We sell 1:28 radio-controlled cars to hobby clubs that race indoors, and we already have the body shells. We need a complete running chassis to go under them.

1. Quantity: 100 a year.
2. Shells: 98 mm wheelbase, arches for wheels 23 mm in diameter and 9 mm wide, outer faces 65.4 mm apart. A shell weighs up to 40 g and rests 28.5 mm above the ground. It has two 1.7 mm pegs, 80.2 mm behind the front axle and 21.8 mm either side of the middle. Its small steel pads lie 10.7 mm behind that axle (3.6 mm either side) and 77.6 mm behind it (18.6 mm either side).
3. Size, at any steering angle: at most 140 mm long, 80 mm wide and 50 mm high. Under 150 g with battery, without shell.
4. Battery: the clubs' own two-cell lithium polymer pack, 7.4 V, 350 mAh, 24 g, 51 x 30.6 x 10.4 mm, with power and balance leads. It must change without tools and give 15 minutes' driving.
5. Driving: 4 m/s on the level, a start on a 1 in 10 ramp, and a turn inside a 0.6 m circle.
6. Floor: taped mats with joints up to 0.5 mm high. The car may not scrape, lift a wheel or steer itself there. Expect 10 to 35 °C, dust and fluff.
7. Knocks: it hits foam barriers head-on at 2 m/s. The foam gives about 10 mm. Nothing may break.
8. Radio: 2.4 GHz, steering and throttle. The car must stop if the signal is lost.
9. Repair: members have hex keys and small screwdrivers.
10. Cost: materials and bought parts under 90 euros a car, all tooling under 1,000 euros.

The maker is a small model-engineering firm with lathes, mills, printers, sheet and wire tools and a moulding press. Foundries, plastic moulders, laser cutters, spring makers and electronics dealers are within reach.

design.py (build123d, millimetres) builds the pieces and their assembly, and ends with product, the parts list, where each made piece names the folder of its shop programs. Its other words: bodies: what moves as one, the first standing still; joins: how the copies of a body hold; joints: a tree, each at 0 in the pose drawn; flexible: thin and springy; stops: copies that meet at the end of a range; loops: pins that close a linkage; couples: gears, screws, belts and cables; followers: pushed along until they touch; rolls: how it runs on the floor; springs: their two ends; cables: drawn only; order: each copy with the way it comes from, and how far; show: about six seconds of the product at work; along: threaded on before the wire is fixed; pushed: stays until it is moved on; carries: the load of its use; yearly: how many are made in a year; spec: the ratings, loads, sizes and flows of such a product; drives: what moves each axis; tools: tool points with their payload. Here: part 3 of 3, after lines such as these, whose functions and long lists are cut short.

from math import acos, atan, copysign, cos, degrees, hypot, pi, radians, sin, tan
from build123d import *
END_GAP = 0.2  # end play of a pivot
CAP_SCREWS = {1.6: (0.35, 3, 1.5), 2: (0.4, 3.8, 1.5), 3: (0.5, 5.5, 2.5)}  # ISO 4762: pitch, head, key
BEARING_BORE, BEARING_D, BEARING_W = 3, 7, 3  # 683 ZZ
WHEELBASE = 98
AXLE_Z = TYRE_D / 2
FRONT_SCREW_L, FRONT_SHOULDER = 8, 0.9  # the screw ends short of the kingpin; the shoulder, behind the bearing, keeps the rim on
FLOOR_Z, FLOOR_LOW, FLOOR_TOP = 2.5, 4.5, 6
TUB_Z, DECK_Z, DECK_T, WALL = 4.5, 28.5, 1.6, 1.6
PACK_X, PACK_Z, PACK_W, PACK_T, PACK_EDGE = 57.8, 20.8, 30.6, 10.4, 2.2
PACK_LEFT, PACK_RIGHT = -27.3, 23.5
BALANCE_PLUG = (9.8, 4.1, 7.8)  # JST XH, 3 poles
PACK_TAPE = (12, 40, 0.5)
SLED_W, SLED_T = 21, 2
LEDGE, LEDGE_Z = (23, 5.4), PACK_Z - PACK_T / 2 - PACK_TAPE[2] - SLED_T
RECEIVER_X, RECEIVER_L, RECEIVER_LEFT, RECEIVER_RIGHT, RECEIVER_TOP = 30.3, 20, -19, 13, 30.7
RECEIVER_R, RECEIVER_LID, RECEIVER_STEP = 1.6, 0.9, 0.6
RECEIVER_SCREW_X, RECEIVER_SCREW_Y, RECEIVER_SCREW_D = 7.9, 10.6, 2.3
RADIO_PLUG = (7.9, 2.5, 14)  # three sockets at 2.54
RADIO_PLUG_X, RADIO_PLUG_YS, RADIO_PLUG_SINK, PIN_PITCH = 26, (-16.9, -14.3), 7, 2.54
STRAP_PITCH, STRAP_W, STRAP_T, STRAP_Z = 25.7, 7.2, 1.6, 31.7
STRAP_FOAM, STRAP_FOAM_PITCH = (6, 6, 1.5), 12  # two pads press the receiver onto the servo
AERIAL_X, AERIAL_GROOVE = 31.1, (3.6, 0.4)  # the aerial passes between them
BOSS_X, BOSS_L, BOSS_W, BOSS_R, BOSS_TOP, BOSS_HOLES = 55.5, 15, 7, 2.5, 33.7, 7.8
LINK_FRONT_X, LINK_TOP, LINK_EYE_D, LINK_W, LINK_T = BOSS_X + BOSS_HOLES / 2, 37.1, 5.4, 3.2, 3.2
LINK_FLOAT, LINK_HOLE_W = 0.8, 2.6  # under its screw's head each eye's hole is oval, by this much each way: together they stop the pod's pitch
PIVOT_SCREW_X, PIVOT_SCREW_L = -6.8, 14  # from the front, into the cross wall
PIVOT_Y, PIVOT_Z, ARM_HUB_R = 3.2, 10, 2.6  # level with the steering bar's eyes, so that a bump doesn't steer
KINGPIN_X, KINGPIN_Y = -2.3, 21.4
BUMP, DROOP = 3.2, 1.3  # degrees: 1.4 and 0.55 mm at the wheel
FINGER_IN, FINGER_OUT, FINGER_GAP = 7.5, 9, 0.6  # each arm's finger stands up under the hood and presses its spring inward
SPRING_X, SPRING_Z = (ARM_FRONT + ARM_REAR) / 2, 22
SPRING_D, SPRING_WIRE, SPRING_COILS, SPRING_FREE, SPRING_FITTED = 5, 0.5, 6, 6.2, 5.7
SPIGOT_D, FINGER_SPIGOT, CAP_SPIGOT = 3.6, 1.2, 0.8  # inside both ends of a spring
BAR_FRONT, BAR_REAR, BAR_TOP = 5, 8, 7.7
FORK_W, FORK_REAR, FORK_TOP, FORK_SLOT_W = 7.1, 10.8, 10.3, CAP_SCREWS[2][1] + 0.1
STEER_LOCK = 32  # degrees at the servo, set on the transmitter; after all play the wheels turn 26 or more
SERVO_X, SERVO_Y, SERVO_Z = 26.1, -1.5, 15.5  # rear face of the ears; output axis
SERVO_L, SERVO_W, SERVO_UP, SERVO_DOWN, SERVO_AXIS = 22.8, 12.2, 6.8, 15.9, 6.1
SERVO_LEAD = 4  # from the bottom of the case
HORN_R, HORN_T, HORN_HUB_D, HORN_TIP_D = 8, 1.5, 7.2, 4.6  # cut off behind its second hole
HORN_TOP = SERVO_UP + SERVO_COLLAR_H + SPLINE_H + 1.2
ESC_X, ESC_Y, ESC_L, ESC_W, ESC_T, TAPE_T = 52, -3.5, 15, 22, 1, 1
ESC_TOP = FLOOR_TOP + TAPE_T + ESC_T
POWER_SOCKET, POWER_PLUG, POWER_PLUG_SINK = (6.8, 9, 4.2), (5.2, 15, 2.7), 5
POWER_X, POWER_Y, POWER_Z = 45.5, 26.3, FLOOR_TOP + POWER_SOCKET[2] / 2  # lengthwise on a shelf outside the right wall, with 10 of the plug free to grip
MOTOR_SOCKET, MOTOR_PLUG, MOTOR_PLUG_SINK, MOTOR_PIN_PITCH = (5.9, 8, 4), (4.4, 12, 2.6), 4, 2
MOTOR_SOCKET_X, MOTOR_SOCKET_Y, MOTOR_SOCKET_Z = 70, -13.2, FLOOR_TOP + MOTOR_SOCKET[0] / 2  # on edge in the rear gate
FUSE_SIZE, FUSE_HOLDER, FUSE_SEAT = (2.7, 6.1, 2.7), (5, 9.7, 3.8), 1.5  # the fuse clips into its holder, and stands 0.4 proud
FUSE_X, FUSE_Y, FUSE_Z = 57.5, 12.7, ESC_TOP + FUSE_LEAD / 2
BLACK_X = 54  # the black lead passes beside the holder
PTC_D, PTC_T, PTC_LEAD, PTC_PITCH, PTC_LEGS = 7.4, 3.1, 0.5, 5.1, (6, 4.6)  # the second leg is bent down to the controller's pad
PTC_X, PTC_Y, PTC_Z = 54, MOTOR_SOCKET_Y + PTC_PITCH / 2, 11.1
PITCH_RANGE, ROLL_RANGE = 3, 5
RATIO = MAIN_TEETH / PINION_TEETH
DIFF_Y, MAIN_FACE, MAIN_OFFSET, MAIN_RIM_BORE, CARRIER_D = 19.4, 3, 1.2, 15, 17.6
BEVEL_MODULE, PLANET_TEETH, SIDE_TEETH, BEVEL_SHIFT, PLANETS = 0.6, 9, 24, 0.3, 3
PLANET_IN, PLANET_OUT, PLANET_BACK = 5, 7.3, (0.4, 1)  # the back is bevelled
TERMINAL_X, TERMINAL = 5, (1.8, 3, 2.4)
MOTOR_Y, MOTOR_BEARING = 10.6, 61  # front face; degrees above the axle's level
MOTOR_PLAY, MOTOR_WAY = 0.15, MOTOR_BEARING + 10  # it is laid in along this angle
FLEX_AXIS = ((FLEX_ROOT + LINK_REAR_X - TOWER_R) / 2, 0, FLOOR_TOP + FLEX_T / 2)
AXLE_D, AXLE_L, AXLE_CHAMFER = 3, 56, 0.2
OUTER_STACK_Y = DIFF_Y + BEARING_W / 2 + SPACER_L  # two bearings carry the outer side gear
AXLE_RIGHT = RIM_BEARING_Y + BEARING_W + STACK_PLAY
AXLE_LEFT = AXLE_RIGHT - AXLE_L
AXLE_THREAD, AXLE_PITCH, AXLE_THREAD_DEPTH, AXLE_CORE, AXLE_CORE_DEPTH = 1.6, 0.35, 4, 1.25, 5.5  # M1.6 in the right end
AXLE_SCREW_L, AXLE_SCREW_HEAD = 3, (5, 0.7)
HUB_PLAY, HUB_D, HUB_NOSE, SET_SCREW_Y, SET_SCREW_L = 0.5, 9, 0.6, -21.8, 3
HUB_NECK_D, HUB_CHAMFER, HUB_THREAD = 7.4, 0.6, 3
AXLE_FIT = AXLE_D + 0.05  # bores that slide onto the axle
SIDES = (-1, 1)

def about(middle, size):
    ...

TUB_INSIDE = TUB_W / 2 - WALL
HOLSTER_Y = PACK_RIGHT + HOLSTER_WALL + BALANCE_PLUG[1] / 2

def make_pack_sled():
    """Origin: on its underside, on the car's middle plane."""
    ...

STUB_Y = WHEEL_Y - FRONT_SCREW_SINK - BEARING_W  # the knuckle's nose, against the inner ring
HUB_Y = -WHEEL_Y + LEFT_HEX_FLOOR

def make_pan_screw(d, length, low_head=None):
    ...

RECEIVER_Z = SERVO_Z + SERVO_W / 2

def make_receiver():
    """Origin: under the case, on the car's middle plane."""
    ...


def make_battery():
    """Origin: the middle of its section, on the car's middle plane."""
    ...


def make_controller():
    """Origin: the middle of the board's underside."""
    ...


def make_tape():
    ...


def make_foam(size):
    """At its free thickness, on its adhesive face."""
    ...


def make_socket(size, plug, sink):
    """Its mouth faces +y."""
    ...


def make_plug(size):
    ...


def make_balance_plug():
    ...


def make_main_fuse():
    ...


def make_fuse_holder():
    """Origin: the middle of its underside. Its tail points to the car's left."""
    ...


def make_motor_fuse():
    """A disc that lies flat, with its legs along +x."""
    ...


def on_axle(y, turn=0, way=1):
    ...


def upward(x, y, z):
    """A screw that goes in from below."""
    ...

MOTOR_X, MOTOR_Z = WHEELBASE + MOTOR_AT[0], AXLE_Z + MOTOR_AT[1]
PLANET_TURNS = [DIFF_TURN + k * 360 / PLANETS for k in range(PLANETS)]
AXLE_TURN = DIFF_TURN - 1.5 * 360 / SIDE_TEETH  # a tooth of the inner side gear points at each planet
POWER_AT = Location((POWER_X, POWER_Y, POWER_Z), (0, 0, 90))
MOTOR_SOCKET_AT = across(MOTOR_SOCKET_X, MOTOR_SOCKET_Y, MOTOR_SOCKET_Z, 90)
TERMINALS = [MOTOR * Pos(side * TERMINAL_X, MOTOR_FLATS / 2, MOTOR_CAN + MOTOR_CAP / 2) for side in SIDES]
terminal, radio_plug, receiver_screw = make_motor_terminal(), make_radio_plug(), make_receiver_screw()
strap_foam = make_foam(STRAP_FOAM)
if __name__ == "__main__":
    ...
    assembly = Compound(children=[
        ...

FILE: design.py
        on_axle(AXLE_RIGHT) * make_pan_screw(AXLE_THREAD, AXLE_SCREW_L, AXLE_SCREW_HEAD),  # Axle screw-1
        Location((RECEIVER_X, 0, RECEIVER_Z)) * make_receiver(),  # Receiver-1
        *[Location((RECEIVER_X + side * RECEIVER_SCREW_X, RECEIVER_SCREW_Y, RECEIVER_TOP - RECEIVER_LID)) * receiver_screw for side in SIDES],  # Receiver screw
        *[Location((RADIO_PLUG_X, y, RECEIVER_Z + RADIO_PLUG_SINK)) * radio_plug for y in RADIO_PLUG_YS],  # Radio plug
        Location((PACK_X, 0, PACK_Z)) * make_battery(),  # Battery-1
        Location((PACK_X, 0, LEDGE_Z)) * make_pack_sled(),  # Pack sled-1
        Location((PACK_X, 0, LEDGE_Z + SLED_T)) * make_foam(PACK_TAPE),  # Pack tape-1
        Location((PACK_X, HOLSTER_Y, LEDGE_Z + SLED_T)) * make_balance_plug(),  # Balance plug-1
        *[upward(RECEIVER_X + side * STRAP_FOAM_PITCH / 2, 0, STRAP_Z) * strap_foam for side in SIDES],  # Strap foam
        Location((ESC_X, ESC_Y, FLOOR_TOP)) * make_tape(),  # Tape-1
        Location((ESC_X, ESC_Y, FLOOR_TOP + TAPE_T)) * make_controller(),  # Speed controller-1
        Location((FUSE_X, FUSE_Y, FLOOR_TOP)) * make_fuse_holder(),  # Fuse holder-1
        Location((FUSE_X, FUSE_Y, FLOOR_TOP + FUSE_SEAT)) * make_main_fuse(),  # Main fuse-1
        Location((PTC_X, PTC_Y, PTC_Z)) * make_motor_fuse(),  # Motor fuse-1
        POWER_AT * make_socket(POWER_SOCKET, POWER_PLUG, POWER_PLUG_SINK),  # Power socket-1
        POWER_AT * Pos(0, POWER_SOCKET[1] / 2 - POWER_PLUG_SINK) * make_plug(POWER_PLUG),  # Power plug-1
        MOTOR_SOCKET_AT * make_socket(MOTOR_SOCKET, MOTOR_PLUG, MOTOR_PLUG_SINK),  # Motor socket-1
        MOTOR_SOCKET_AT * Pos(0, MOTOR_SOCKET[1] / 2 - MOTOR_PLUG_SINK) * make_plug(MOTOR_PLUG),  # Motor plug-1
    ])

# Wiring
#   7.4 V rail: 2S pack, 350 mAh -> keyed plug and socket -> 3 A clip-in fuse in the red lead -> 10 A speed controller;
#     24 AWG, 2.2 A with motor and servo stalled on a full pack. Pulling the plug isolates the car.
#   Charging: a 2S balancing charger takes the pack's three-wire lead (minus, the cells' junction, plus), whose plug is parked on the sled.
#   Motor, a 6 V winding run on 7.4 V: the controller's bridge -> resettable fuse in the red lead -> keyed plug and socket -> terminals; 1.2 to 1.4 A at stall.
#     The fuse holds 0.5 A and trips from 1 A: a stall ends in about 20 s, with the can 25 K warmer. The bridge also brakes, and cuts out at 6.4 V or without signal.
#   5 V rail: the controller's 1 A regulator -> three-wire lead -> receiver, channel 2, whose pulses go back the same way.
#   Servo with its potentiometer: receiver, channel 1 -> three-wire lead; 0.8 A at stall.
#     Both radio leads are plugged in before the tub goes on, and are long enough to lift the receiver out of the deck.
#   Aerial: coaxial lead from the receiver, round the link boss and under the strap; its bare tip stands free.
POWER_WIRE, FLAT_LEAD, BALANCE_LEAD, AERIAL, AERIAL_TIP = 1.3, 1.1, 0.9, 0.95, 0.6
PAD_Z = ESC_TOP + POWER_WIRE / 2
POWER_IN, POWER_OUT = POWER_X + POWER_SOCKET[1] / 2, POWER_X - POWER_SOCKET[1] / 2 + POWER_PLUG_SINK - POWER_PLUG[1]
MOTOR_IN, MOTOR_OUT = MOTOR_SOCKET_X - MOTOR_SOCKET[1] / 2, MOTOR_SOCKET_X + MOTOR_SOCKET[1] / 2 - MOTOR_PLUG_SINK + MOTOR_PLUG[1]
BLACK_Y, RED_Y = about(POWER_Y, PIN_PITCH)
RED_Z, BLACK_Z = about(MOTOR_SOCKET_Z, MOTOR_PIN_PITCH)[::-1]
RADIO_PLUG_Z = RECEIVER_Z + RADIO_PLUG_SINK - RADIO_PLUG[2]
TAGS = [tuple((place * Pos(0, TERMINAL[1] - POWER_WIRE / 2, TERMINAL[2] / 2)).position) for place in TERMINALS]
UNDER_STRAP = (AERIAL_X, 0, (RECEIVER_TOP + STRAP_Z) / 2)


def cable(d, colour, *stations):
    """Stations are (point, direction), on the chassis, or (body, point, direction)."""
    return {"d": d, "finish": f"{colour} plastic", "through": [list(s) if len(s) == 3 else ["chassis", *s] for s in stations]}


cables = [
    cable(POWER_WIRE, "red", ((46, PACK_RIGHT, 22.5), (0, 1, 0)), ((42, RED_Y, 22.5), (-1, 0, 0)), ((POWER_OUT, RED_Y, 21.5), (-1, 0, -0.2)),
          ((POWER_OUT - 6.5, RED_Y, 14.6), (0, 0, -1)), ((POWER_OUT, RED_Y, POWER_Z), (1, 0, 0))),
    cable(POWER_WIRE, "black", ((46, PACK_RIGHT, 19.5), (0, 1, 0)), ((42, RED_Y, 19.5), (-1, 0, 0)), ((POWER_OUT, BLACK_Y, 18), (-1, 0, -0.1)),
          ((POWER_OUT - 4.8, BLACK_Y, 13), (0, 0, -1)), ((POWER_OUT, BLACK_Y, POWER_Z), (1, 0, 0))),
    cable(BALANCE_LEAD, "red", ((69, PACK_RIGHT, 21.5), (0, 1, 0)), ((65.5, HOLSTER_Y + 0.4, 24), (-0.75, 0, 0.65)), ((PACK_X + 3.3, HOLSTER_Y, 25.9), (-1, 0, 0)),
          ((PACK_X, HOLSTER_Y, LEDGE_Z + SLED_T + BALANCE_PLUG[2]), (0, 0, -1))),
    cable(POWER_WIRE, "red", ((POWER_IN, RED_Y, POWER_Z), (1, 0, 0)), ((FUSE_X, TUB_INSIDE, FUSE_Z), (0, -1, 0)), ((FUSE_X, FUSE_Y + FUSE_HOLDER[1] / 2, FUSE_Z), (0, -1, 0))),
    cable(POWER_WIRE, "black", ((POWER_IN, BLACK_Y, POWER_Z), (1, 0, 0)), ((BLACK_X, TUB_INSIDE, FUSE_Z), (0, -1, 0)),
          ((BLACK_X, ESC_Y + ESC_W / 2 - 1.5, PAD_Z), (0, -1, 0))),
    cable(POWER_WIRE, "red", ((PTC_X + PTC_LEGS[0], MOTOR_SOCKET_Y, PTC_Z), (1, 0, -0.2)), ((MOTOR_IN, MOTOR_SOCKET_Y, RED_Z), (1, 0, 0))),
    cable(POWER_WIRE, "black", ((ESC_X + ESC_L / 2 - 1, MOTOR_SOCKET_Y, PAD_Z), (1, 0, 0)), ((MOTOR_IN, MOTOR_SOCKET_Y, BLACK_Z), (1, 0, 0))),
    cable(POWER_WIRE, "black", ((MOTOR_OUT, MOTOR_SOCKET_Y, BLACK_Z), (1, 0, 0)), ("pod", (87.6, -14.2, 14), (0.15, -0.25, 1)),
          ("pod", (90, -16.4, 23.5), (0.2, -0.1, 1)), ("pod", (92, -16.3, 29.6), (0.55, 0.1, 0.85)), ("pod", (95.6, -15.4, 32.9), (0.9, 0.35, 0.3)), ("pod", TAGS[0], (0.7, 0.7, -0.2))),
    cable(POWER_WIRE, "red", ((MOTOR_OUT, MOTOR_SOCKET_Y, RED_Z), (1, 0, 0)), ("pod", (86.4, -12.4, 14.6), (0.2, 0.1, 1)), ("pod", (89.2, -13.4, 20.5), (0.45, -0.3, 1)),
          ("pod", (91.6, -14.9, 25.5), (0.45, -0.1, 1)), ("pod", (96.5, -15.2, 30.8), (0.9, 0, 0.45)), ("pod", (104, -15.2, 32), (1, 0.1, 0.1)),
          ("pod", TAGS[1], (0.75, 0.65, 0.1))),
    cable(FLAT_LEAD, "dark grey", ((ESC_X - ESC_L / 2 + 1, -9.5, PAD_Z), (-1, 0, 0)), ((35, -9.5, 10.2), (-1, 0, 0.3)), ((30.2, -10, 15.5), (0, 0, 1)),
          ((35.5, -11, 20.3), (1, -0.15, 0)), ((41, -12, 14.5), (0, -0.15, -1)), ((35, -13.6, 8.65), (-1, -0.15, 0)), ((RADIO_PLUG_X + 5, RADIO_PLUG_YS[1], 8.9), (-1, 0, 0.1)),
          ((RADIO_PLUG_X, RADIO_PLUG_YS[1], RADIO_PLUG_Z), (0, 0, 1))),
    cable(FLAT_LEAD, "red", ((SERVO_X + SERVO_DOWN - SERVO_LEAD, SERVO_Y - SERVO_AXIS + 1, SERVO_Z), (0, -1, 0)), ((38, -14, SERVO_Z), (0, -1, 0)),
          ((35.5, -19.3, 12.8), (-0.55, -0.1, -0.8)), ((30.5, -18, 9.6), (-1, 0.25, 0)), ((RADIO_PLUG_X, RADIO_PLUG_YS[0], RADIO_PLUG_Z), (0, 0, 1))),
    cable(AERIAL, "black", ((28, RECEIVER_RIGHT, 24), (0.2, 1, 0.2)), ((31.5, 17, 28), (0.7, 0.15, 0.7)), ((38, 17.2, 29.7), (1, 0, 0)), ((53, 17.6, 29.8), (1, 0, 0)),
          ((65.5, 13, 30), (0.7, -0.7, 0)), ((71.4, -1.5, 30), (0, -1, 0)), ((64.5, -13.3, 30), (-0.75, -0.65, 0)), ((51.5, -18.2, 30.4), (-1, 0.1, 0.06)),
          ((39, -12.4, 31.4), (-0.8, 0.6, 0)), ((32.3, -4.6, UNDER_STRAP[2]), (-0.4, 1, 0)), (UNDER_STRAP, (0, 1, 0))),
    cable(AERIAL_TIP, "white", (UNDER_STRAP, (0, 1, 0)), ((31.2, 4.4, UNDER_STRAP[2]), (0, 1, 0)), ((30.6, 7.3, 35.5), (0, 0, 1)), ((34.5, 7, 40.2), (1, 0, 0.2)), ((42.3, 7, 39.6), (1, 0, -0.2))),
]

GREY = "#6c6f78 plastic"
PRINTED = {
    "PLA": ["Floor", "Tub", "Bulkhead", "Hood", "Strap", "Strap post", "Link boss", "Link", "Spring cap", "Front rim", "Left rim", "Right rim"],
    "PETG": ["Left arm", "Right arm", "Left knuckle", "Right knuckle", "Steering bar", "Pod", "Clamp", "Pack sled"],
    "resin": ["Spacer"],
}
GEARS = ["Main gear", "Planet", "Inner side gear", "Outer side gear"]


def made(name, material, finish=GREY):
    return {"folder": name.lower().replace(" ", "_"), "material": material, "finish": finish}


def bought(name, material, finish, grams):
    return {"bought": name, "material": material, "finish": finish, "grams": grams}


def screw(kind, d, length):
    """A plain screw, which forms its thread in a printed pilot hole and is locked by that grip."""
    thread = {"male": True, "d": d, "pitch": -CAP_SCREWS[d][0], "from": [0, 0, 0], "to": [0, 0, -length]}
    return {"bought": f"{kind} M{d} x {length}", "material": "stainless steel", "finish": "stainless steel", "threads": [thread]}

def copies(name, *numbers):
    return [f"{name}-{n}" for n in numbers]


def hinge(name, on, moves, at, axis, **more):
    return {"name": name, "type": "hinge", "on": on, "moves": moves, "at": at, "axis": axis, **more}


def put(names, way=None, travel=20, **more):
    return {"put": names if isinstance(names, list) else [names], **({"from": way, "travel": travel} if way else {}), **more}


def bearings(*numbers):
    return copies("Inner ring", *numbers) + copies("Outer ring", *numbers)


def radial(turn):
    return Vector(cos(radians(turn)), 0, sin(radians(turn)))


UP, DOWN, LEFT, RIGHT, FRONT, REAR = (0, 0, 1), (0, 0, -1), (0, -1, 0), (0, 1, 0), (-1, 0, 0), (1, 0, 0)
HANDS = (("left", "Left", 1, -1), ("right", "Right", 2, 1))  # name, name of its pieces, number of its copies, side
CAP, MOTOR_NAME = "socket cap screw", "brushed car motor, size 130, terminals on top, 6 V 6 W, 12500 rpm, 3.6 mN m at stall"
SERVO_NAME, RECEIVER_NAME = "micro steering servo, metal gears, with shortened horn, 5 V 4 W, 0.18 N m", "radio receiver 2.4 GHz, 2 channels, 5 V 0.2 W, cased, with failsafe"
DIFF = (WHEELBASE, DIFF_Y, AXLE_Z)

product = {
    "name": "Printed 1:28 radio-controlled car chassis",
    "yearly": 100,
    "pieces": {
        **{name: made(name, material) for material, names in PRINTED.items() for name in names},
        **{name: made(name, "resin", "#b9b4a2 plastic") for name in GEARS},
        "Flex plate": {**made("Flex plate", "PA12"), "flexible": True},
        "Tyre": made("Tyre", "rubber NR", "#6c6f78 rubber"),
        "Axle": {**made("Axle", "stainless steel 303", "stainless steel"), "threads": [
            {"male": False, "d": AXLE_THREAD, "pitch": AXLE_PITCH, "from": [0, 0, AXLE_L], "to": [0, 0, AXLE_L - AXLE_THREAD_DEPTH]}]},
        "Hub": {**made("Hub", "aluminium 6061-T6", "aluminium"), "threads": [
            {"male": False, "d": HUB_THREAD, "pitch": 0.5, "from": [0, 0, 0], "to": [0, 0, AXLE_LEFT - HUB_Y]},
            {"male": False, "d": HUB_THREAD, "pitch": 0.5, "from": [0, -HUB_D / 2, SET_SCREW_Y - HUB_Y], "to": [0, -AXLE_FIT / 2, SET_SCREW_Y - HUB_Y]}]},
        "Spring": made("Spring", "spring steel", "steel"),
        "Hood screw": screw(CAP, 2, 25), "Tub screw": screw(CAP, 2, 8), "Strap screw": screw(CAP, 2, 6), "Clamp screw": screw(CAP, 2, 8),
        "Front link screw": screw(CAP, 2, 8), "Rear link screw": screw(CAP, 2, 12), "Cap screw": screw(CAP, 2, 6),
        "Pivot screw": screw(CAP, 2, PIVOT_SCREW_L), "Kingpin": screw(CAP, 2, 16),
        "Drive screw": {"bought": "ISO4762 M2x4", "finish": "stainless steel"}, "Drive nut": {"bought": "ISO4032 M2", "finish": "stainless steel"},
        "Rear wheel screw": {"bought": "ISO4762 M3x6", "finish": "stainless steel"},
        "Front wheel screw": screw("button head socket screw", 3, FRONT_SCREW_L), "Set screw": {"bought": "ISO4026 M3x3"},
        "Axle screw": {**bought("wafer head screw M1.6 x 3", "stainless steel", "stainless steel", 0.1),
                       "threads": [{"male": True, "d": AXLE_THREAD, "pitch": AXLE_PITCH, "from": [0, 0, 0], "to": [0, 0, -AXLE_SCREW_L]}]},
        "Servo screw": screw("pan head tapping screw", 2, 7), "Plate screw": screw("pan head tapping screw", 1.6, 5),
        "Steering pin": {"bought": "ISO2338 2x8"}, "Planet pin": {"bought": "ISO2338 1x5"}, "Stop pin": {"bought": "ISO2338 3x16"},
        "Inner ring": {"bought": "BEARING 683"}, "Outer ring": {"bought": "BEARING 683"},
        "Magnet": {"bought": "MAGNET 6x3"}, "Ear magnet": {"bought": "MAGNET 3x3"},
        "Pinion": bought("pinion, module 0.5, 13 teeth, bore 2 to press", "brass", "brass", 1.2),
        "Motor can": bought(MOTOR_NAME, "steel", "zinc steel", 14.5), "Motor cap": bought(MOTOR_NAME, "pa6", "#e6c21e plastic", 1.4),
        "Motor terminal": bought(MOTOR_NAME, "brass", "tin", 0.05), "Motor shaft": bought(MOTOR_NAME, "steel", "steel", 0.9),
        "Capacitor": bought("ceramic capacitor 100 nF 50 V", "ceramic", "#a39c8c plastic", 0.1),
        "Servo case": bought(SERVO_NAME, "pa6, glass-filled", "black plastic", 12.7), "Servo output": bought(SERVO_NAME, "brass", "brass", 0.7),
        "Servo horn": bought(SERVO_NAME, "pom", "white plastic", 0.3),
        "Receiver": bought(RECEIVER_NAME, "ABS", "black plastic", 5.5), "Receiver screw": bought(RECEIVER_NAME, "steel", "blackened steel", 0.02),
        "Radio plug": bought("servo plug, 3 pins at 2.54, keyed, 3 A", "pa6", "black plastic", 0.3),
        "Battery": bought("lithium polymer pack 2S, 7.4 V, 350 mAh, 25 C, with power lead and balance lead, in shrink sleeve", "lithium polymer", "white plastic", 24),
        "Balance plug": bought("balance plug JST XH, 3 poles, keyed, 3 A", "pa6", "white plastic", 0.3),
        "Main fuse": bought("square fuse 3 A 125 V, 6.1 x 2.7 x 2.7, to clip in", "ceramic", "#7fa05a plastic", 0.1),
        "Fuse holder": bought("clip-in fuse holder for 6.1 x 2.7 x 2.7, 3 A, with solder ends", "pa6", "black plastic", 0.3),
        "Motor fuse": bought("resettable PTC fuse 30 V, holds 0.5 A, trips at 1 A", "epoxy", "#c9a227 plastic", 0.2),
        "Speed controller": bought("brushed speed controller 10 A, 2S, with brake, low-voltage cut-off and 5 V 1 A regulator", "FR4", "green plastic", 3.5),
        "Tape": bought("double-sided foam tape 1 mm", "foam", "dark grey plastic", 0.1),
        "Pack tape": bought("double-sided foam tape 0.5 mm", "foam", "dark grey plastic", 0.1),
        "Strap foam": bought("self-adhesive foam pad 1.5 mm", "foam", "dark grey plastic", 0.01),
        "Power socket": bought("battery socket, 2 poles at 2.54, keyed, 3 A", "pa6", "red plastic", 0.4),
        "Power plug": bought("battery plug, 2 poles at 2.54, keyed, 3 A", "pa6", "red plastic", 0.4),
        "Motor socket": bought("motor socket, 2 poles at 2, keyed, 2 A", "pa6", "black plastic", 0.3),
        "Motor plug": bought("motor plug, 2 poles at 2, keyed, 2 A", "pa6", "black plastic", 0.3),
    },
    "bodies": {
        "chassis": ["Floor-1"],
        "horn": ["Servo output-1", "Servo horn-1", "Drive screw-1", "Drive nut-1"],
        "steering bar": ["Steering bar-1"],
        **{f"{hand} arm": [f"{Hand} arm-1"] for hand, Hand, _, _ in HANDS},
        **{f"{hand} knuckle": [f"{Hand} knuckle-1", f"Kingpin-{n}", f"Steering pin-{n}", f"Front wheel screw-{n}", f"Inner ring-{n}"] for hand, Hand, n, _ in HANDS},
        **{f"{hand} front wheel": [f"Front rim-{n}", f"Tyre-{n}", f"Outer ring-{n}"] for hand, _, n, _ in HANDS},
        "flex plate": ["Flex plate-1"],
        "pod": ["Pod-1", "Stop pin-1", "Clamp-1", "Rear link screw-1", "Motor can-1", "Motor cap-1", "Capacitor-1", *copies("Motor terminal", 1, 2), *copies("Clamp screw", 1, 2),
                *copies("Plate screw", 3, 4), *copies("Outer ring", 3, 4)],
        "link": ["Link-1"],
        "rotor": ["Motor shaft-1", "Pinion-1"],
        "main gear": ["Main gear-1", "Outer ring-5", *copies("Planet pin", 1, 2, 3)],
        **{f"planet {n}": [f"Planet-{n}"] for n in (1, 2, 3)},
        "axle": ["Axle-1", "Inner side gear-1", "Hub-1", "Set screw-1", "Left rim-1", "Tyre-3", "Rear wheel screw-1", "Axle screw-1",
                 *copies("Spacer", 1, 2), *copies("Inner ring", *range(3, 9))],
        "right rear wheel": ["Outer side gear-1", "Right rim-1", "Tyre-4", *copies("Outer ring", 6, 7, 8)],
    },
    "joins": [  # the receiver has none: squeezed foam holds it, and it comes out by hand
        *[[name, "Hood-1", "glue"] for name in copies("Magnet", 1, 2)],
        *[[name, "Tub-1", "glue"] for name in ("Link boss-1", *copies("Strap post", 1, 2), *copies("Ear magnet", 1, 2))],
        *[[name, "Strap-1", "glue"] for name in copies("Strap foam", 1, 2)],
        ["Tape-1", "Floor-1", "glue"], ["Speed controller-1", "Tape-1", "glue"], ["Power socket-1", "Floor-1", "glue"], ["Motor socket-1", "Floor-1", "glue"],
        ["Fuse holder-1", "Floor-1", "glue"],
        ["Pack tape-1", "Pack sled-1", "glue"], ["Battery-1", "Pack tape-1", "glue"], ["Pack sled-1", "Tub-1", "snap"],
        # The plugs grip, and pull out by hand
        ["Power plug-1", "Power socket-1", "press"], ["Motor plug-1", "Motor socket-1", "press"], ["Balance plug-1", "Pack sled-1", "press"],
        *[[name, "Receiver-1", "press"] for name in copies("Radio plug", 1, 2)],
        ["Main fuse-1", "Fuse holder-1", "press"],  # a small screwdriver lifts it out
        *[[name, "Speed controller-1", "solder"] for name in ("Fuse holder-1", "Motor fuse-1")],
        *[[f"Steering pin-{n}", f"{Hand} knuckle-1", "glue"] for _, Hand, n, _ in HANDS],
        *[[f"Tyre-{n}", rim, "glue"] for n, rim in enumerate(("Front rim-1", "Front rim-2", "Left rim-1", "Right rim-1"), 1)],
        *[[f"Outer ring-{n}", seat, "press"]
          for n, seat in enumerate(("Front rim-1", "Front rim-2", "Pod-1", "Pod-1", "Main gear-1", "Outer side gear-1", "Outer side gear-1", "Right rim-1"), 1)],
        ["Stop pin-1", "Pod-1", "press"],
        # Weak thread locker, which a key undoes
        ["Rear wheel screw-1", "Hub-1", "glue"], ["Set screw-1", "Hub-1", "glue"], ["Axle screw-1", "Axle-1", "glue"], ["Drive nut-1", "Drive screw-1", "glue"],
        *[[name, "Main gear-1", "glue"] for name in copies("Planet pin", 1, 2, 3)],
        ["Pinion-1", "Motor shaft-1", "press"],
        *[["Capacitor-1", name, "solder"] for name in copies("Motor terminal", 1, 2)],
    ],
    "joints": [
        hinge("steering", "chassis", "horn", (SERVO_X - HORN_TOP, SERVO_Y, SERVO_Z), REAR, range=[-STEER_LOCK, STEER_LOCK]),
        {"name": "bar", "type": "slide", "on": "chassis", "moves": "steering bar", "at": ((BAR_FRONT + BAR_REAR) / 2, 0, FLOOR_TOP), "axis": RIGHT},
        *[hinge(f"{hand} arm", "chassis", f"{hand} arm", (0, side * PIVOT_Y, PIVOT_Z), (side, 0, 0), range=[-DROOP, BUMP], lifted=True) for hand, _, _, side in HANDS],
        *[hinge(f"{hand} kingpin", f"{hand} arm", f"{hand} knuckle", (KINGPIN_X, side * KINGPIN_Y, AXLE_Z), UP) for hand, _, _, side in HANDS],
        *[hinge(f"{hand} front wheel", f"{hand} knuckle", f"{hand} front wheel", (0, side * (STUB_Y + BEARING_W / 2), AXLE_Z), RIGHT) for hand, _, _, side in HANDS],
        hinge("pod pitch", "chassis", "flex plate", FLEX_AXIS, LEFT, range=[-PITCH_RANGE, PITCH_RANGE], flexes="Flex plate-1", lifted=True),
        hinge("pod roll", "flex plate", "pod", FLEX_AXIS, REAR, range=[-ROLL_RANGE, ROLL_RANGE], flexes="Flex plate-1", lifted=True),
        {"name": "link", "type": "turn-slide", "on": "chassis", "moves": "link", "at": (LINK_FRONT_X, 0, (BOSS_TOP + LINK_TOP) / 2), "axis": REAR, "about": UP},
        hinge("drive", "pod", "main gear", DIFF, RIGHT),
        hinge("motor", "pod", "rotor", (MOTOR_X, MOTOR_Y, MOTOR_Z), RIGHT),
        hinge("differential", "main gear", "axle", DIFF, RIGHT),
        *[hinge(f"planet {n}", "main gear", f"planet {n}", Vector(DIFF) + radial(turn) * (PLANET_IN + PLANET_OUT) / 2, radial(turn)) for n, turn in enumerate(PLANET_TURNS, 1)],
        hinge("right rear wheel", "main gear", "right rear wheel", (WHEELBASE, OUTER_STACK_Y + BEARING_W, AXLE_Z), RIGHT),
    ],
    "stops": [
        *[{"joint": f"{hand} arm", "at": at, "between": [f"{Hand} arm-1", other]} for hand, Hand, _, _ in HANDS for at, other in ((-DROOP, "Floor-1"), (BUMP, "Bulkhead-1"))],
        *[{"joint": "pod pitch", "at": side * PITCH_RANGE, "between": ["Link-1", "Rear link screw-1"]} for side in SIDES],
        *[{"joint": "pod roll", "at": side * ROLL_RANGE, "between": ["Stop pin-1", "Tub-1"]} for side in SIDES],
    ],
    "loops": [
        {"type": "slot", "between": ["steering bar", "horn"], "at": (FORK_REAR - 1, SERVO_Y, SERVO_Z - HORN_R), "axis": REAR, "along": UP},
    ],
    "followers": [
        *[{"joint": f"{hand} kingpin", "between": [f"Steering pin-{n}", "Steering bar-1"], "pushed": True} for hand, _, n, _ in HANDS],
        {"joint": "link.turn", "between": ["Link-1", "Rear link screw-1"], "pushed": True},
    ],
    "couples": [
        {"follows": "link.slide", "drive": "pod pitch", "ratio": -LINK_FLOAT / PITCH_RANGE, "between": ["Link-1", "Rear link screw-1"]},
        {"follows": "motor", "drive": "drive", "ratio": -RATIO, "between": ["Pinion-1", "Main gear-1"]},
        *[{"follows": f"planet {n}", "drive": "differential", "ratio": SIDE_TEETH / PLANET_TEETH, "between": [f"Planet-{n}", "Inner side gear-1"]} for n in (1, 2, 3)],
        {"follows": "right rear wheel", "drive": "planet 1", "ratio": -PLANET_TEETH / SIDE_TEETH, "between": ["Outer side gear-1", "Planet-1"]},
    ],
    "springs": [{"copy": f"Spring-{n}", "from": [f"{hand} arm", (SPRING_X, side * FINGER_IN, SPRING_Z)], "to": ["chassis", (SPRING_X, side * (FINGER_IN - SPRING_FITTED), SPRING_Z)]} for hand, _, n, side in HANDS],
    "drives": [  # the motor's figures are those at 6 V, through the gears at 90%
        {"joint": "steering", "by": ["Servo case-1", "Servo output-1"], "rated": 0.06, "peak": 0.18, "speed": 600},
        {"joint": "drive", "by": ["Motor can-1", "Motor shaft-1"], "rated": 0.0018, "peak": 0.0095, "speed": 25600},
    ],
    "tools": [{"on": "Hood-1", "at": (WHEELBASE / 2, 0, DECK_Z), "payload_kg": 0.04}],
    "rolls": {"along": FRONT, "wheels": [["left front wheel", "Tyre-1"], ["right front wheel", "Tyre-2"], ["drive", "Tyre-3"], ["drive", "Tyre-4"]], "driven_by": "drive"},
    "cables": cables,
    "order": [
        put("Floor-1"),
        {"group": "servo", "steps": [put(["Servo case-1", "Servo output-1"]), {"group": "horn", "steps": [put("Servo horn-1"), put("Drive screw-1", FRONT), put("Drive nut-1", REAR)]}, put("@horn", FRONT)]},
        put("@servo", UP), put(copies("Servo screw", 1, 2), REAR),
        put("Steering bar-1", FRONT),
        {"group": "front end", "steps": [
            put("Bulkhead-1"),
            *[step for hand, Hand, n, side in HANDS for step in (
                {"group": f"{hand} corner", "steps": [put(f"{Hand} knuckle-1"), put(f"Steering pin-{n}", UP), put(f"{Hand} arm-1", (0, -side, 0), 30), put(f"Kingpin-{n}", DOWN)]},
                put(f"@{hand} corner", DOWN), put(f"Pivot screw-{n}", FRONT),
                put(f"Spring-{n}", path=[(0, -side * (FINGER_SPIGOT + END_GAP), 0), (0, 0, 10)]),
                put(f"Spring cap-{n}", path=[(0, -side * (CAP_SPIGOT + END_GAP), 0), (0, 0, 10)]), put(f"Cap screw-{n}", UP))]]},
        put("@front end", UP, 25),
        {"group": "hood", "steps": [put("Hood-1"), put(copies("Magnet", 1, 2), DOWN)]},
        put("@hood", UP), put(copies("Hood screw", 1, 2), DOWN, 30),
        put("Tape-1", UP), put("Speed controller-1", UP), put(["Fuse holder-1", "Motor fuse-1"], UP), put("Main fuse-1", UP), put(["Power socket-1", "Motor socket-1"], UP),
        {"group": "pod", "steps": [
            put("Pod-1"), put("Stop pin-1", FRONT), put(bearings(3), LEFT), put(bearings(4), RIGHT),
            {"group": "axle", "steps": [
                put("Axle-1"), put("Inner side gear-1", RIGHT, 25),
                {"group": "main gear", "steps": [
                    put("Main gear-1"), put(bearings(5), RIGHT), put(copies("Planet", 1, 2, 3), RIGHT),
                    *[put(f"Planet pin-{n}", radial(turn)) for n, turn in enumerate(PLANET_TURNS, 1)]]},
                put("@main gear", RIGHT), put("Spacer-1", RIGHT),
                {"group": "outer side gear", "steps": [put("Outer side gear-1"), put(bearings(6), RIGHT), put(bearings(7), RIGHT)]},
                put("@outer side gear", RIGHT), put("Spacer-2", RIGHT),
                {"group": "right wheel", "steps": [put("Right rim-1"), put(bearings(8), RIGHT), put("Tyre-4", LEFT)]},
                put("@right wheel", RIGHT), put("Axle screw-1", RIGHT)]},
            put("@axle", RIGHT, 45), put("Hub-1", LEFT), put("Set screw-1", radial(AXLE_TURN + 90)),
            {"group": "motor", "steps": [put(["Motor can-1", "Motor cap-1", "Motor shaft-1", *copies("Motor terminal", 1, 2)]), put("Pinion-1", RIGHT), put("Capacitor-1", UP)]},
            put("@motor", radial(MOTOR_WAY), 25), put("Clamp-1", UP), put(copies("Clamp screw", 1, 2), UP),
            put("Flex plate-1", DOWN), put(copies("Plate screw", 3, 4), DOWN)]},
        put("@pod", UP, 25), put(copies("Plate screw", 1, 2), UP), put("Motor plug-1", path=[(MOTOR_PLUG_SINK + 1, 0, 0), (0, -15, 0)]),
        {"group": "receiver", "steps": [put(["Receiver-1", *copies("Receiver screw", 1, 2)]), put("Radio plug-1", DOWN), put("Radio plug-2", DOWN)]},
        put("@receiver", UP),
        {"group": "tub", "steps": [put("Tub-1"), put("Link boss-1", UP), put(copies("Strap post", 1, 2), UP), put(copies("Ear magnet", 1, 2), DOWN)]},
        put("@tub", UP, 35), put(copies("Tub screw", 1, 2, 3, 4), DOWN),
        {"group": "strap", "steps": [put("Strap-1"), put(copies("Strap foam", 1, 2), DOWN)]},
        put("@strap", UP), put(copies("Strap screw", 1, 2), UP),
        put("Link-1", UP), put(["Front link screw-1", "Rear link screw-1"], UP),
        *[step for hand, _, n, side in HANDS for step in (
            {"group": f"{hand} front wheel", "steps": [put(f"Front rim-{n}"), put(bearings(n), (0, side, 0)), put(f"Tyre-{n}", (0, -side, 0))]},
            put(f"@{hand} front wheel", (0, side, 0)), put(f"Front wheel screw-{n}", (0, side, 0)))],
        {"group": "left wheel", "steps": [put("Left rim-1"), put("Tyre-3", RIGHT)]},
        put("@left wheel", LEFT), put("Rear wheel screw-1", LEFT),
        {"group": "pack", "steps": [put("Pack sled-1"), put("Pack tape-1", UP), put("Battery-1", UP), put("Balance plug-1", UP)]},
        put("@pack", RIGHT, 60), put("Power plug-1", path=[(-POWER_PLUG_SINK - 1, 0, 0), (0, 15, 0)]),
    ],
    "show": [
        {"move": {"steering": STEER_LOCK}, "seconds": 0.5},
        {"move": {"left arm": BUMP, "right arm": BUMP}, "seconds": 0.2},
        {"move": {"steering": -STEER_LOCK}, "seconds": 0.7},
        {"move": {"left arm": 0, "right arm": 0}, "seconds": 0.2},
        {"move": {"steering": 0}, "seconds": 0.3},
        {"move": {"drive": -540}, "seconds": 1.4},
        {"move": {"left arm": BUMP, "right arm": BUMP}, "seconds": 0.25},
        {"move": {"left arm": 0, "right arm": 0, "pod pitch": PITCH_RANGE, "pod roll": 1.7}, "seconds": 0.35},
        {"move": {"pod roll": -1.7}, "seconds": 0.3},
        {"move": {"pod pitch": 0, "pod roll": 0}, "seconds": 0.3},
        {"move": {"steering": 15, "differential": -40, "drive": -720}, "seconds": 0.7},
        {"move": {"steering": 0, "differential": 0, "drive": 0}, "seconds": 1.4},
    ],
    "carries": [{"on": ["Hood-1", "Tub-1"], "newtons": 0.4}],  # the shell
    "spec": {
        "grams": 135,
        "size": [126, 67, 40],
        "volts": 7.4,
    },
}
